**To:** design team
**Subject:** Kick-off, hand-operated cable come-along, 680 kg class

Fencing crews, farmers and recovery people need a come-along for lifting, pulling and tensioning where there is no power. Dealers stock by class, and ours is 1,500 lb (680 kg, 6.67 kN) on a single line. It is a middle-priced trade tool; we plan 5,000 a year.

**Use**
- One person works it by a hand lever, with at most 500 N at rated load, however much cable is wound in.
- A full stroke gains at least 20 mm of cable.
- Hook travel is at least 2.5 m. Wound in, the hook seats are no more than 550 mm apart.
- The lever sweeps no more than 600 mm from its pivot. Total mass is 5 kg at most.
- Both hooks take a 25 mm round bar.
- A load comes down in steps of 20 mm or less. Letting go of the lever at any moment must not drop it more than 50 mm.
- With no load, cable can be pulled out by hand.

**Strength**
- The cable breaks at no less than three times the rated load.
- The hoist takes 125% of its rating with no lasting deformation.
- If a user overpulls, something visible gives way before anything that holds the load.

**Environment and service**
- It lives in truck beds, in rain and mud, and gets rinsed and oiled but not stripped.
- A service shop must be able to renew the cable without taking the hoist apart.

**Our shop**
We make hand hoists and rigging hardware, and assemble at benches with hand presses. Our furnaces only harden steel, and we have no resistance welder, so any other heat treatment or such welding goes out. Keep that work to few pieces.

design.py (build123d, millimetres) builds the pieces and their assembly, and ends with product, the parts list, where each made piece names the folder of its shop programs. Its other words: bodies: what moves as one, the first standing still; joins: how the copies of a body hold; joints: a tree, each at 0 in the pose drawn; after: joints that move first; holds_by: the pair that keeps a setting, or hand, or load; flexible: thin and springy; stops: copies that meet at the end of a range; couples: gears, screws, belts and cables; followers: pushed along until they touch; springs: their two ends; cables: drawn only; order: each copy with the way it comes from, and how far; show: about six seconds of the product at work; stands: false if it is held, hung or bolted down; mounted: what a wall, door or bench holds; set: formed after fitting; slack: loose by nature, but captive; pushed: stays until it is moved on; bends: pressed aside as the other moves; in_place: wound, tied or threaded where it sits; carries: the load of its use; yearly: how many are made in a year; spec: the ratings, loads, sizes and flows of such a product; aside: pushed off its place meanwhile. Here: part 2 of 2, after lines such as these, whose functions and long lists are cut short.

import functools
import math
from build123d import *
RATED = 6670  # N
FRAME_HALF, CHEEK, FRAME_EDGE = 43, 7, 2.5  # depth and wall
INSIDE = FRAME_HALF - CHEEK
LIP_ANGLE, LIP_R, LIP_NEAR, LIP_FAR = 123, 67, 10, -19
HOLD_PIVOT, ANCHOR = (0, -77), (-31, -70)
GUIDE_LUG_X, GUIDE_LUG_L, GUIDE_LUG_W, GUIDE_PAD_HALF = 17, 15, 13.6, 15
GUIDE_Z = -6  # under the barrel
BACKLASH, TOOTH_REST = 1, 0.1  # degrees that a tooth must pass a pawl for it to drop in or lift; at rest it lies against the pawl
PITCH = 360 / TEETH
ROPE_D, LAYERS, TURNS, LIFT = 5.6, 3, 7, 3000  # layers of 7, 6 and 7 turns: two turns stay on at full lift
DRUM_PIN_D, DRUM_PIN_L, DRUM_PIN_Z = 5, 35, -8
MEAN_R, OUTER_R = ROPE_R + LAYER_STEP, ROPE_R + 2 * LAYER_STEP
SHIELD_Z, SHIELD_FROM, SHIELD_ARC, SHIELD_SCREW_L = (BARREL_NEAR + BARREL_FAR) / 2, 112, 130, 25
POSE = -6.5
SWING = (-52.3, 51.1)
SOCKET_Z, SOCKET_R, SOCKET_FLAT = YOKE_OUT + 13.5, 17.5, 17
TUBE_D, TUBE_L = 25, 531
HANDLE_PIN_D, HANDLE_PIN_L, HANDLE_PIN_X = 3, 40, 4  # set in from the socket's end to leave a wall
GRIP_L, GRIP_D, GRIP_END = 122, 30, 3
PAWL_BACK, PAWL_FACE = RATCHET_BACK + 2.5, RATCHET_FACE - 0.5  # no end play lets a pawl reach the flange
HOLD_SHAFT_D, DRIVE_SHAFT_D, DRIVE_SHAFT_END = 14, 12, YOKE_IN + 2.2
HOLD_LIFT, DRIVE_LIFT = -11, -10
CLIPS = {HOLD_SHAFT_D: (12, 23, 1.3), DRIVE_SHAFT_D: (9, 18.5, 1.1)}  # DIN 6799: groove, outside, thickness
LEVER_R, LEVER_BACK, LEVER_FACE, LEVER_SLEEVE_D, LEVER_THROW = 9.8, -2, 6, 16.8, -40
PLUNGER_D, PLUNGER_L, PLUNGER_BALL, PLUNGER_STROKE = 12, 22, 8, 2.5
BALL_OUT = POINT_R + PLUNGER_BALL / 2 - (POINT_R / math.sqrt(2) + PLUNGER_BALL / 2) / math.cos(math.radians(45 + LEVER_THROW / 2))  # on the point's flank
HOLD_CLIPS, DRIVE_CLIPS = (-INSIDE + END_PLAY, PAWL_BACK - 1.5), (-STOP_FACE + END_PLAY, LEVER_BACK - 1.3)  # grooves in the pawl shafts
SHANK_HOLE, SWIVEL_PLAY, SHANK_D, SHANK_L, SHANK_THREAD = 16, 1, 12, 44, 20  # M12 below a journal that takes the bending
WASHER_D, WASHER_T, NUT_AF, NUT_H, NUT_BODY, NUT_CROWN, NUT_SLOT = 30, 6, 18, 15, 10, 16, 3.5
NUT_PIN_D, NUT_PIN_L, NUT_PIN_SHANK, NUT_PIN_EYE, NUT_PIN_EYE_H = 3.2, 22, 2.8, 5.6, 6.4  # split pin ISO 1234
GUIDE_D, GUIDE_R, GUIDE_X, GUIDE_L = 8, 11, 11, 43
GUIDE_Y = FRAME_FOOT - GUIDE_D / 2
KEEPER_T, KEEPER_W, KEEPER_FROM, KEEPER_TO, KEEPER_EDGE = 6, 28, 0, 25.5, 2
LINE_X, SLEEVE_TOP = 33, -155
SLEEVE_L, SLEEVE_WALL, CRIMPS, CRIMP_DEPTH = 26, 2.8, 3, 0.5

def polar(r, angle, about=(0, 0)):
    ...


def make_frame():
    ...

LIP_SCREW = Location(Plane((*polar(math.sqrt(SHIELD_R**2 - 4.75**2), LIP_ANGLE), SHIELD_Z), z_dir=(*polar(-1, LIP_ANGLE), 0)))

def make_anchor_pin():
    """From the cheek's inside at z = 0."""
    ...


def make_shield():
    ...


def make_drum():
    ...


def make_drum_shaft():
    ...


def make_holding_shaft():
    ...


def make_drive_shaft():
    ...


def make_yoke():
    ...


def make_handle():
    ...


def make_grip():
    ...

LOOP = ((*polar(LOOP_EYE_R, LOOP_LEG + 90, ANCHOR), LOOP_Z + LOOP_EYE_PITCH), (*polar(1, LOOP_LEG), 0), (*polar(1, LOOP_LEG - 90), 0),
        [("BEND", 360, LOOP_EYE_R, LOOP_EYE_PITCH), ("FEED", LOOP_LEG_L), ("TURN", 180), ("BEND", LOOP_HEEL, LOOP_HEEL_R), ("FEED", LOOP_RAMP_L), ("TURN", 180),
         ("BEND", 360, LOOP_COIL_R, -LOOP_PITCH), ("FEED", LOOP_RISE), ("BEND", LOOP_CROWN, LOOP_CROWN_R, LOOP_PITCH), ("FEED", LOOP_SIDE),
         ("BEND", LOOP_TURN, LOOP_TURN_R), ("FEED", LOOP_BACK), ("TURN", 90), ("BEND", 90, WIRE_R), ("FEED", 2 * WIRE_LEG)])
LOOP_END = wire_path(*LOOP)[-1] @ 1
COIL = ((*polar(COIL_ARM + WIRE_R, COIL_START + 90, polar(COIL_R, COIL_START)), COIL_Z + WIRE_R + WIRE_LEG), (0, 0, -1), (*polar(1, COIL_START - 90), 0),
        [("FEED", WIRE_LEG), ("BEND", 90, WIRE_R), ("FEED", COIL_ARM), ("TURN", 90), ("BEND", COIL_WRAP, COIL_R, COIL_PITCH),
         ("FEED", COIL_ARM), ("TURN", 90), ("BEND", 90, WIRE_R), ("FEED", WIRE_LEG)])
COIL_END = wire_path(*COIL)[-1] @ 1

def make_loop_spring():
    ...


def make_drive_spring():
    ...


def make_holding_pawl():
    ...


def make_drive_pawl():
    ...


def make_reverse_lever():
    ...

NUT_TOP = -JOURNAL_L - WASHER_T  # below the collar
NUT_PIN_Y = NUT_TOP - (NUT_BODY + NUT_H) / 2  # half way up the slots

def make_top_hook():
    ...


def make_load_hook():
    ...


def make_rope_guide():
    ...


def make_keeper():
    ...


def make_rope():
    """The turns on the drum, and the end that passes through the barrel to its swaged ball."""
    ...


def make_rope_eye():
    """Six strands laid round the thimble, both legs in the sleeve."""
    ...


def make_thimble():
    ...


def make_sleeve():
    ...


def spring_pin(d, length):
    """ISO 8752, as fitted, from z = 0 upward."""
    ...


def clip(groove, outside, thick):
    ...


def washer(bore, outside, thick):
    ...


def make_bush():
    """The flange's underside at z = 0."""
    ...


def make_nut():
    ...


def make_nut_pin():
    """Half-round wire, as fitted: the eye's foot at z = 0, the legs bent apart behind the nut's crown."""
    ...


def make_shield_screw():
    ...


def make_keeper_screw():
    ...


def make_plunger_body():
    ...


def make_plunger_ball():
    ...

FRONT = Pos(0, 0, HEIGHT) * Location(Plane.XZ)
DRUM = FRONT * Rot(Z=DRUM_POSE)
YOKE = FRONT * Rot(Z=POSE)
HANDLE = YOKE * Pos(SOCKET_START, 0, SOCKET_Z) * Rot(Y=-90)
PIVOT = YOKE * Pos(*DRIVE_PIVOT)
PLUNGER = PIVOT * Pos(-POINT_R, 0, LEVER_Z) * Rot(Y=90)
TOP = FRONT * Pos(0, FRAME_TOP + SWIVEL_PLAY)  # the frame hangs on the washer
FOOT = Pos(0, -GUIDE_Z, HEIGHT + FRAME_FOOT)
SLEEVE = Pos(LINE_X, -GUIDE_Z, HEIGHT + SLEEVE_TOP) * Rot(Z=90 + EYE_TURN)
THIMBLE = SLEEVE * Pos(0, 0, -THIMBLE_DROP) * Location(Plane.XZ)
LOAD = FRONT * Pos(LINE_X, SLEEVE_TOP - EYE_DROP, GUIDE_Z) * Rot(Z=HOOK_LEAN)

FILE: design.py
if __name__ == "__main__":
    assembly = Compound(children=[
        FRONT * make_frame(),  # Frame-1
        *[FRONT * Rot(Y=side) * Pos(0, 0, FRAME_HALF) * make_bush() for side in (0, 180)],  # Bush
        FRONT * Pos(*ANCHOR, INSIDE) * make_anchor_pin(),  # Anchor pin-1
        FRONT * Rot(Z=SHIELD_FROM) * make_shield(),  # Rope shield-1
        FRONT * LIP_SCREW * make_shield_screw(),  # Shield screw-1
        FOOT * Pos(GUIDE_X, 0, -GUIDE_D / 2) * make_rope_guide(),  # Rope guide-1
        FOOT * Pos(0, 0, -GUIDE_D) * Rot(X=180) * make_keeper(),  # Guide keeper-1
        FOOT * Pos(GUIDE_LUG_X, 0, -GUIDE_D - KEEPER_T) * Rot(X=180) * make_keeper_screw(),  # Keeper screw-1
        TOP * make_top_hook(),  # Top hook-1
        TOP * Pos(0, NUT_TOP) * Rot(X=-90) * washer(13, WASHER_D, WASHER_T),  # Hook washer-1
        TOP * Pos(0, NUT_TOP) * Rot(X=90) * make_nut(),  # Hook nut-1
        TOP * Pos(NUT_CROWN / 2, NUT_PIN_Y) * Rot(Y=90) * make_nut_pin(),  # Nut pin-1
        DRUM * make_drum(),  # Drum-1
        DRUM * make_drum_shaft(),  # Drum shaft-1
        DRUM * Pos(-DRUM_PIN_L / 2, 0, DRUM_PIN_Z) * Rot(Y=90) * spring_pin(DRUM_PIN_D, DRUM_PIN_L),  # Drum pin-1
        DRUM * make_rope(),  # Wire rope-1
        FRONT * make_holding_pawl(),  # Holding pawl-1
        FRONT * Pos(*HOLD_PIVOT) * make_holding_shaft(),  # Holding pawl shaft-1
        *[FRONT * Pos(*HOLD_PIVOT, z) * Rot(Z=180) * clip(*CLIPS[HOLD_SHAFT_D]) for z in HOLD_CLIPS],  # Holding shaft clip
        FRONT * make_loop_spring(),  # Loop spring-1
        YOKE * make_yoke(),  # Yoke-1
        HANDLE * make_handle(),  # Handle-1
        HANDLE * Pos(0, 0, TUBE_L + GRIP_END - GRIP_L) * make_grip(),  # Grip-1
        HANDLE * Pos(0, -SOCKET_R, HANDLE_PIN_X) * Rot(X=-90) * spring_pin(HANDLE_PIN_D, HANDLE_PIN_L),  # Handle pin-1
        YOKE * make_drive_pawl(),  # Drive pawl-1
        PIVOT * make_drive_shaft(),  # Drive pawl shaft-1
        *[PIVOT * Pos(0, 0, z) * Rot(Z=90) * clip(*CLIPS[DRIVE_SHAFT_D]) for z in DRIVE_CLIPS],  # Drive shaft clip
        PIVOT * make_drive_spring(),  # Drive pawl spring-1
        PIVOT * make_reverse_lever(),  # Reverse lever-1
        PLUNGER * make_plunger_body(),  # Ball plunger body-1
        PLUNGER * make_plunger_ball(),  # Ball plunger ball-1
        THIMBLE * make_rope_eye(),  # Rope eye-1
        THIMBLE * make_thimble(),  # Thimble-1
        SLEEVE * Pos(0, 0, -SLEEVE_L) * make_sleeve(),  # Oval sleeve-1
        LOAD * make_load_hook(),  # Load hook-1
    ])


def at(place, *point):
    return list((place * Pos(*point)).position)


def made(folder, material, finish):
    return {"folder": folder, "material": material, "finish": finish}


def pin(d, length):
    return {"bought": f"slotted spring pin ISO 8752 {d} x {length}", "material": "spring steel", "finish": "oiled spring steel"}


def thread(male, d, pitch, start, end):
    return [{"male": male, "d": d, "pitch": pitch, "from": list(start), "to": list(end)}]

NEAR, FAR, UP, DOWN, RIGHT, LEFT = [0, -1, 0], [0, 1, 0], [0, 0, 1], [0, 0, -1], [1, 0, 0], [-1, 0, 0]
OUT = [-math.cos(math.radians(POSE)), 0, -math.sin(math.radians(POSE))]  # along the handle
ACROSS = [OUT[2], 0, -OUT[0]]
CAST = "aluminium A356", "#a39e94 cast aluminium"  # solution treated and aged to T6 before machining
FORGED, SINTERED = "alloy steel 42CrMo4", ("sintered steel", "blackened steel")
PLUNGER_NAME = "ball plunger M12 x 22, slot, steel, 30 to 55 N"
ROPE = {"material": "galvanised steel wire rope", "finish": "#6d6f6e galvanised steel"}
WIND_IN = 8  # until the sleeve reaches the guide, which marks the end of the lift and is no stop for the rated pull
LEAVES = at(FRONT, LINE_X, GUIDE_Y - 2, GUIDE_Z)
WIND = math.radians(MEAN_R)
PAWLS_IN, PAWLS_OUT = {"drive pawl": 0, "holding pawl": 0}, {"drive pawl": DRIVE_LIFT, "holding pawl": HOLD_LIFT}

product = {
    "name": "Ratchet cable hoist, 680 kg",
    "yearly": 5000,
    "pieces": {
        "Frame": made("frame", *CAST),
        "Yoke": made("yoke", *CAST),
        "Drum": made("drum", *CAST),
        "Top hook": made("top_hook", FORGED, "#74736a zinc steel") | {"threads": thread(True, SHANK_D, 1.75, (0, -SHANK_L, 0), (0, SHANK_THREAD - SHANK_L, 0))},
        "Load hook": made("load_hook", FORGED, "#858782 zinc steel"),
        "Holding pawl": made("holding_pawl", *SINTERED),
        "Drive pawl": made("drive_pawl", *SINTERED),
        "Reverse lever": made("reverse_lever", *SINTERED),
        "Drum shaft": made("drum_shaft", "alloy steel 42CrMo4", "#7d7468 phosphated steel"),
        "Holding pawl shaft": made("holding_shaft", "alloy steel 42CrMo4", "#7d7468 phosphated steel"),
        "Drive pawl shaft": made("drive_shaft", "alloy steel 42CrMo4", "#7d7468 phosphated steel"),
        "Loop spring": made("loop_spring", "spring steel", "phosphated steel") | {"flexible": True},
        "Drive pawl spring": made("drive_spring", "spring steel", "phosphated steel") | {"flexible": True},
        "Rope shield": made("shield", "stainless steel 304", "stainless steel"),
        "Rope guide": made("guide", "bolt steel 23MnB4", "#7c7c70 zinc steel"),
        "Guide keeper": made("keeper", "mild steel S235", "#8c8c80 zinc steel"),
        "Handle": made("handle", "structural steel S355", "#53554e phosphated steel"),
        "Grip": made("grip", "TPE", "#1f2126 plastic"),
        "Anchor pin": made("anchor_pin", "cold-heading steel C10C", "#7d7468 phosphated steel") | {"set": True},
        "Bush": {"bought": "flanged composite bush 15 x 17 x 9, flange 23", "material": "mild steel strip with sintered bronze and PTFE lining", "finish": "tin-plated steel"},
        "Nut pin": {"bought": f"opened split pin ISO1234 {NUT_PIN_D} x {NUT_PIN_L}, zinc-plated steel", "material": "mild steel", "finish": "zinc steel"},
        "Drum pin": pin(DRUM_PIN_D, DRUM_PIN_L),
        "Handle pin": pin(HANDLE_PIN_D, HANDLE_PIN_L),
        "Holding shaft clip": {"bought": "DIN6799 12"},
        "Drive shaft clip": {"bought": "DIN6799 9"},
        # Both screws and the plunger go in with threadlocker, which is not among the joins
        "Shield screw": {"bought": "ISO7380 M5x25", "finish": "blackened steel"},
        "Keeper screw": {"bought": "ISO10642 M5x20"},
        "Hook washer": {"bought": "heavy washer DIN 7349 13 x 30 x 6, 200 HV", "material": "steel", "finish": "zinc steel"},
        # Draws the washer tight on the journal's shoulder, so the hook still swivels; locked by the pin in its slots
        "Hook nut": {"bought": "castle nut DIN 935 M12, class 8", "material": "steel", "finish": "zinc steel", "threads": thread(False, SHANK_D, 1.75, (0, 0, 0), (0, 0, NUT_H))},
        "Ball plunger body": {"bought": PLUNGER_NAME, "material": "mild steel", "finish": "blackened steel", "threads": thread(True, PLUNGER_D, 1.75, (0, 0, -PLUNGER_L), (0, 0, 0))},
        "Ball plunger ball": {"bought": PLUNGER_NAME, "material": "hardened steel", "finish": "hardened steel"},
        "Wire rope": {"bought": "wire rope 7x19, 5.6 mm x 3.7 m, 25 kN, with swaged ball", "grams": 450} | ROPE,
        # One rope: the turns on the drum, the cables below and this eye are its three stretches
        "Rope eye": {"bought": "wire rope 7x19, 5.6 mm, 25 kN: its free end", "grams": 20} | ROPE,
        "Thimble": {"bought": "light wire rope thimble for 7/32 in rope, 17 wide inside", "material": "mild steel", "finish": "zinc steel"},
        "Oval sleeve": {"bought": "oval swage sleeve for 7/32 in rope", "material": "copper", "finish": "#7d5a4e copper"},
    },
    "bodies": {
        "frame": ["Frame-1"],
        "top hook": ["Top hook-1", "Hook washer-1", "Hook nut-1", "Nut pin-1"],
        "drum": ["Drum-1", "Drum shaft-1", "Drum pin-1", "Wire rope-1"],
        "holding pawl": ["Holding pawl-1"],
        "yoke": ["Yoke-1", "Handle-1", "Grip-1", "Handle pin-1", "Drive pawl shaft-1", "Drive shaft clip-1", "Drive shaft clip-2", "Ball plunger body-1", "Drive pawl spring-1"],
        "drive pawl": ["Drive pawl-1"],
        "reverse lever": ["Reverse lever-1"],
        "ball": ["Ball plunger ball-1"],
        "rope eye": ["Thimble-1", "Rope eye-1", "Oval sleeve-1"],
        "load hook": ["Load hook-1"],
    },
    "joins": [
        ["Bush-1", "Frame-1", "press"], ["Bush-2", "Frame-1", "press"], ["Anchor pin-1", "Frame-1", "stake"],
        ["Drum pin-1", "Drum-1", "press"], ["Drum pin-1", "Drum shaft-1", "press"],
        ["Handle pin-1", "Yoke-1", "press"], ["Handle pin-1", "Handle-1", "press"], ["Grip-1", "Handle-1", "press"],
        ["Wire rope-1", "Drum-1", "linked"], ["Oval sleeve-1", "Rope eye-1", "crimp"],
        ["Rope eye-1", "Thimble-1", "tie"],  # drawn tight in the thimble's groove before crimping
        ["Guide keeper-1", "Rope guide-1", "clamp"],
    ],
    "joints": [
        {"name": "swivel", "type": "hinge", "on": "frame", "moves": "top hook", "at": at(TOP, 0, 0), "axis": UP},
        {"name": "handle", "type": "hinge", "on": "frame", "moves": "yoke", "at": at(FRONT, 0, 0), "axis": NEAR, "range": list(SWING), "holds_by": "posed", "after": {"drum": -6 * PITCH}},
        {"name": "drum", "type": "hinge", "on": "frame", "moves": "drum", "at": at(FRONT, 0, 0), "axis": NEAR, "range": [-LIFT / WIND, WIND_IN / WIND],
         "holds_by": ["Holding pawl-1", "Drum-1"]},
        {"name": "holding pawl", "type": "hinge", "on": "frame", "moves": "holding pawl", "at": at(FRONT, *HOLD_PIVOT, PAWL_FACE), "axis": NEAR, "range": [HOLD_LIFT, 0], "after": {"drum": BACKLASH}},
        {"name": "drive pawl", "type": "hinge", "on": "yoke", "moves": "drive pawl", "at": at(PIVOT, 0, 0, PAWL_FACE), "axis": NEAR, "range": [DRIVE_LIFT, 0], "after": {"drum": BACKLASH}},
        {"name": "reverse", "type": "hinge", "on": "yoke", "moves": "reverse lever", "at": at(PIVOT, 0, 0), "axis": NEAR, "range": [LEVER_THROW, 0],
         "holds_by": ["Ball plunger ball-1", "Reverse lever-1"]},
        {"name": "detent", "type": "slide", "on": "yoke", "moves": "ball", "at": at(PLUNGER, 0, 0), "axis": OUT, "range": [BALL_OUT - PLUNGER_STROKE, BALL_OUT]},
        {"name": "rope", "type": "cord", "on": "frame", "moves": "rope eye", "at": LEAVES, "axis": DOWN, "range": [-WIND_IN, LIFT]},
        # Eye and thimble are linked rings and swing every way
        {"name": "hook swing", "type": "hinge", "on": "rope eye", "moves": "load hook", "at": at(LOAD, 0, 0), "axis": NEAR, "slack": True},
    ],
    "stops": [
        *[{"joint": "handle", "at": end, "between": ["Yoke-1", "Frame-1"]} for end in SWING],
        {"joint": "holding pawl", "at": HOLD_LIFT, "between": ["Holding pawl-1", "Frame-1"]},
        {"joint": "drive pawl", "at": DRIVE_LIFT, "between": ["Drive pawl-1", "Yoke-1"]},
        *[{"joint": "reverse", "at": end, "between": ["Reverse lever-1", "Yoke-1"]} for end in (LEVER_THROW, 0)],
    ],
    "couples": [{"follows": "rope", "drive": "drum", "ratio": -WIND, "drum": "Drum-1"}],

    "followers": [
        {"joint": "holding pawl", "between": ["Holding pawl-1", "Drum-1"], "toward": 1},
        {"joint": "drive pawl", "between": ["Drive pawl-1", "Drum-1"], "toward": 1},  # at "lift"; at "lower" its spring pulls it clear
        {"joint": "drum", "between": ["Drum-1", "Drive pawl-1"], "pushed": True},  # a load turns it back onto a pawl
        {"joint": "detent", "between": ["Ball plunger ball-1", "Reverse lever-1"], "toward": -1},
    ],

    "springs": [
        {"copy": "Loop spring-1", "from": ["frame", at(FRONT, *LOOP[0])], "to": ["holding pawl", at(FRONT, *LOOP_END)]},
        {"copy": "Drive pawl spring-1", "from": ["drive pawl", at(PIVOT, *COIL[0])], "to": ["reverse lever", at(PIVOT, *COIL_END)]},
    ],
    "bends": [["Loop spring-1", "Drive pawl-1"]],
    "cables": [{"d": ROPE_D, "finish": ROPE["finish"], "through": [
        ["frame", at(FRONT, *polar(OUTER_R, 25), GUIDE_Z), [0.5, 0, -1]], ["frame", at(FRONT, 60, -72, GUIDE_Z), [-0.1, 0, -1]], ["frame", LEAVES, [-0.55, 0, -1]]]},
        {"d": ROPE_D, "finish": ROPE["finish"], "through": [["frame", LEAVES, DOWN], ["rope eye", at(SLEEVE, 0, 0), DOWN]]}],
    "order": [
        {"put": ["Frame-1"]},
        {"put": ["Bush-1"], "from": NEAR, "travel": 20},
        {"put": ["Bush-2"], "from": FAR, "travel": 20},
        {"put": ["Top hook-1"], "from": UP, "travel": 50},
        {"put": ["Hook washer-1"], "path": [[0, 0, -25], [90, 0, 0]]},
        {"put": ["Hook nut-1"], "path": [[0, 0, -25], [90, 0, 0]]},
        # Slipped in straight; the hook is then swivelled half a turn and the legs are bent apart from the open side
        {"put": ["Nut pin-1"], "in_place": "opened"},
        {"put": ["Rope shield-1"], "from": RIGHT, "travel": 130},
        {"put": ["Shield screw-1"], "from": [polar(-1, LIP_ANGLE)[0], 0, polar(-1, LIP_ANGLE)[1]], "travel": 130},
        {"group": "holding", "steps": [{"put": ["Holding pawl-1"]}, {"put": ["Loop spring-1"], "from": NEAR, "travel": 15}]},
        {"put": ["@holding"], "path": [[0, 16, 0], [120, 0, 0]]},
        {"put": ["Anchor pin-1"], "path": [[0, 15, 0], [-40, 0, 0]]},
        {"put": ["Drum-1"], "path": [[10, 0, 6], [100, 0, 0]], "aside": {"Holding pawl-1": [-12, 0, -15]}},
        {"put": ["Holding pawl shaft-1"], "from": FAR, "travel": 95},
        {"put": ["Holding shaft clip-1", "Holding shaft clip-2"], "from": RIGHT, "travel": 70},
        {"group": "yoke", "steps": [
            {"put": ["Yoke-1"]},
            {"group": "pawl", "steps": [{"put": ["Reverse lever-1"]}, {"put": ["Drive pawl spring-1"], "from": NEAR, "travel": 25}, {"put": ["Drive pawl-1"], "from": NEAR, "travel": 15}]},
            {"put": ["@pawl"], "from": [-OUT[0], 0, -OUT[2]], "travel": 150},
            {"put": ["Drive pawl shaft-1"], "from": FAR, "travel": 110},
            {"put": ["Drive shaft clip-1", "Drive shaft clip-2"], "from": [-ACROSS[0], 0, -ACROSS[2]], "travel": 40},
            {"put": ["Ball plunger body-1", "Ball plunger ball-1"], "from": OUT, "travel": 30}]},
        {"put": ["@yoke"], "from": LEFT, "travel": 100},
        {"put": ["Drum shaft-1"], "from": NEAR, "travel": 140},
        {"put": ["Drum pin-1"], "from": list(Plane(DRUM).x_dir), "travel": 90},
        {"put": ["Rope guide-1"], "from": DOWN, "travel": 20},
        {"put": ["Guide keeper-1"], "from": DOWN, "travel": 20},
        {"put": ["Keeper screw-1"], "from": DOWN, "travel": 30},
        # The rope is threaded through the barrel from the frame's open side, led through the guide and wound on; it is renewed the same way
        {"put": ["Wire rope-1"], "in_place": "wound"},
        # The eye is made on the end of that rope, with the sleeve slipped on first
        {"group": "eye", "steps": [
            {"put": ["Load hook-1"]}, {"put": ["Thimble-1"], "in_place": "opened"}, {"put": ["Rope eye-1"], "in_place": "threaded"}, {"put": ["Oval sleeve-1"], "from": UP, "travel": 30}]},
        {"put": ["@eye"], "from": DOWN, "travel": 40},
        {"put": ["Handle-1"], "from": OUT, "travel": 110},
        {"put": ["Handle pin-1"], "from": ACROSS, "travel": 45},
        {"put": ["Grip-1"], "from": OUT, "travel": 125},
    ],
    "show": [
        {"move": {"drum": BACKLASH}, "seconds": 0.05},
        {"move": {"reverse": LEVER_THROW, "drive pawl": DRIVE_LIFT, "drum": BACKLASH}, "seconds": 0.4},
        {"move": {"handle": 1.5 * PITCH, "drive pawl": DRIVE_LIFT, "drum": BACKLASH}, "seconds": 0.5},
        {"move": {"handle": 2 * PITCH + BACKLASH, "drum": BACKLASH}, "seconds": 0.3},
        {"move": {"drive pawl": 0, "holding pawl": HOLD_LIFT}, "seconds": 0.1},
        {"move": {"handle": 1.75 * PITCH, "drum": -PITCH / 4, "drive pawl": 0, "holding pawl": HOLD_LIFT}, "seconds": 0.2},
        {"move": {"handle": PITCH + BACKLASH, "drum": BACKLASH - PITCH, "drive pawl": 0}, "seconds": 0.5},
        {"move": {"handle": PITCH - BACKLASH, "drum": BACKLASH - PITCH} | PAWLS_IN, "seconds": 0.1},
        {"move": PAWLS_OUT, "seconds": 0.2},
        {"move": {"handle": 0, "drum": BACKLASH - 6 * PITCH} | PAWLS_OUT, "seconds": 0.7},
        {"move": {"reverse": 0} | PAWLS_IN, "seconds": 0.3},
        {"move": {"handle": -2 * PITCH, "drum": BACKLASH - 6 * PITCH}, "seconds": 0.5},
        {"move": {"handle": PITCH + BACKLASH, "drive pawl": 0}, "seconds": 1},
        {"move": {"handle": -2 * PITCH, "drum": BACKLASH - 3 * PITCH}, "seconds": 0.7},
        {"move": {"handle": PITCH + BACKLASH, "drive pawl": 0}, "seconds": 1},
        {"move": {"handle": 0, "drum": BACKLASH}, "seconds": 0.3},
        {"move": {"drum": 0} | PAWLS_IN, "seconds": 0.1},
    ],
    "carries": [{"on": ["Load hook-1"], "newtons": RATED}],
    "spec": {
        "grams": 4300,
        "loads": [{"on": "Load hook-1", "newtons": RATED, "way": DOWN},  # torque and pull on the outer layer, where they are greatest
                  {"joint": "drum", "newton_metres": round(RATED * OUTER_R / 1000)}, {"joint": "handle", "newtons": 445}],
    },
    "stands": False,
    "mounted": ["Top hook-1"],
}
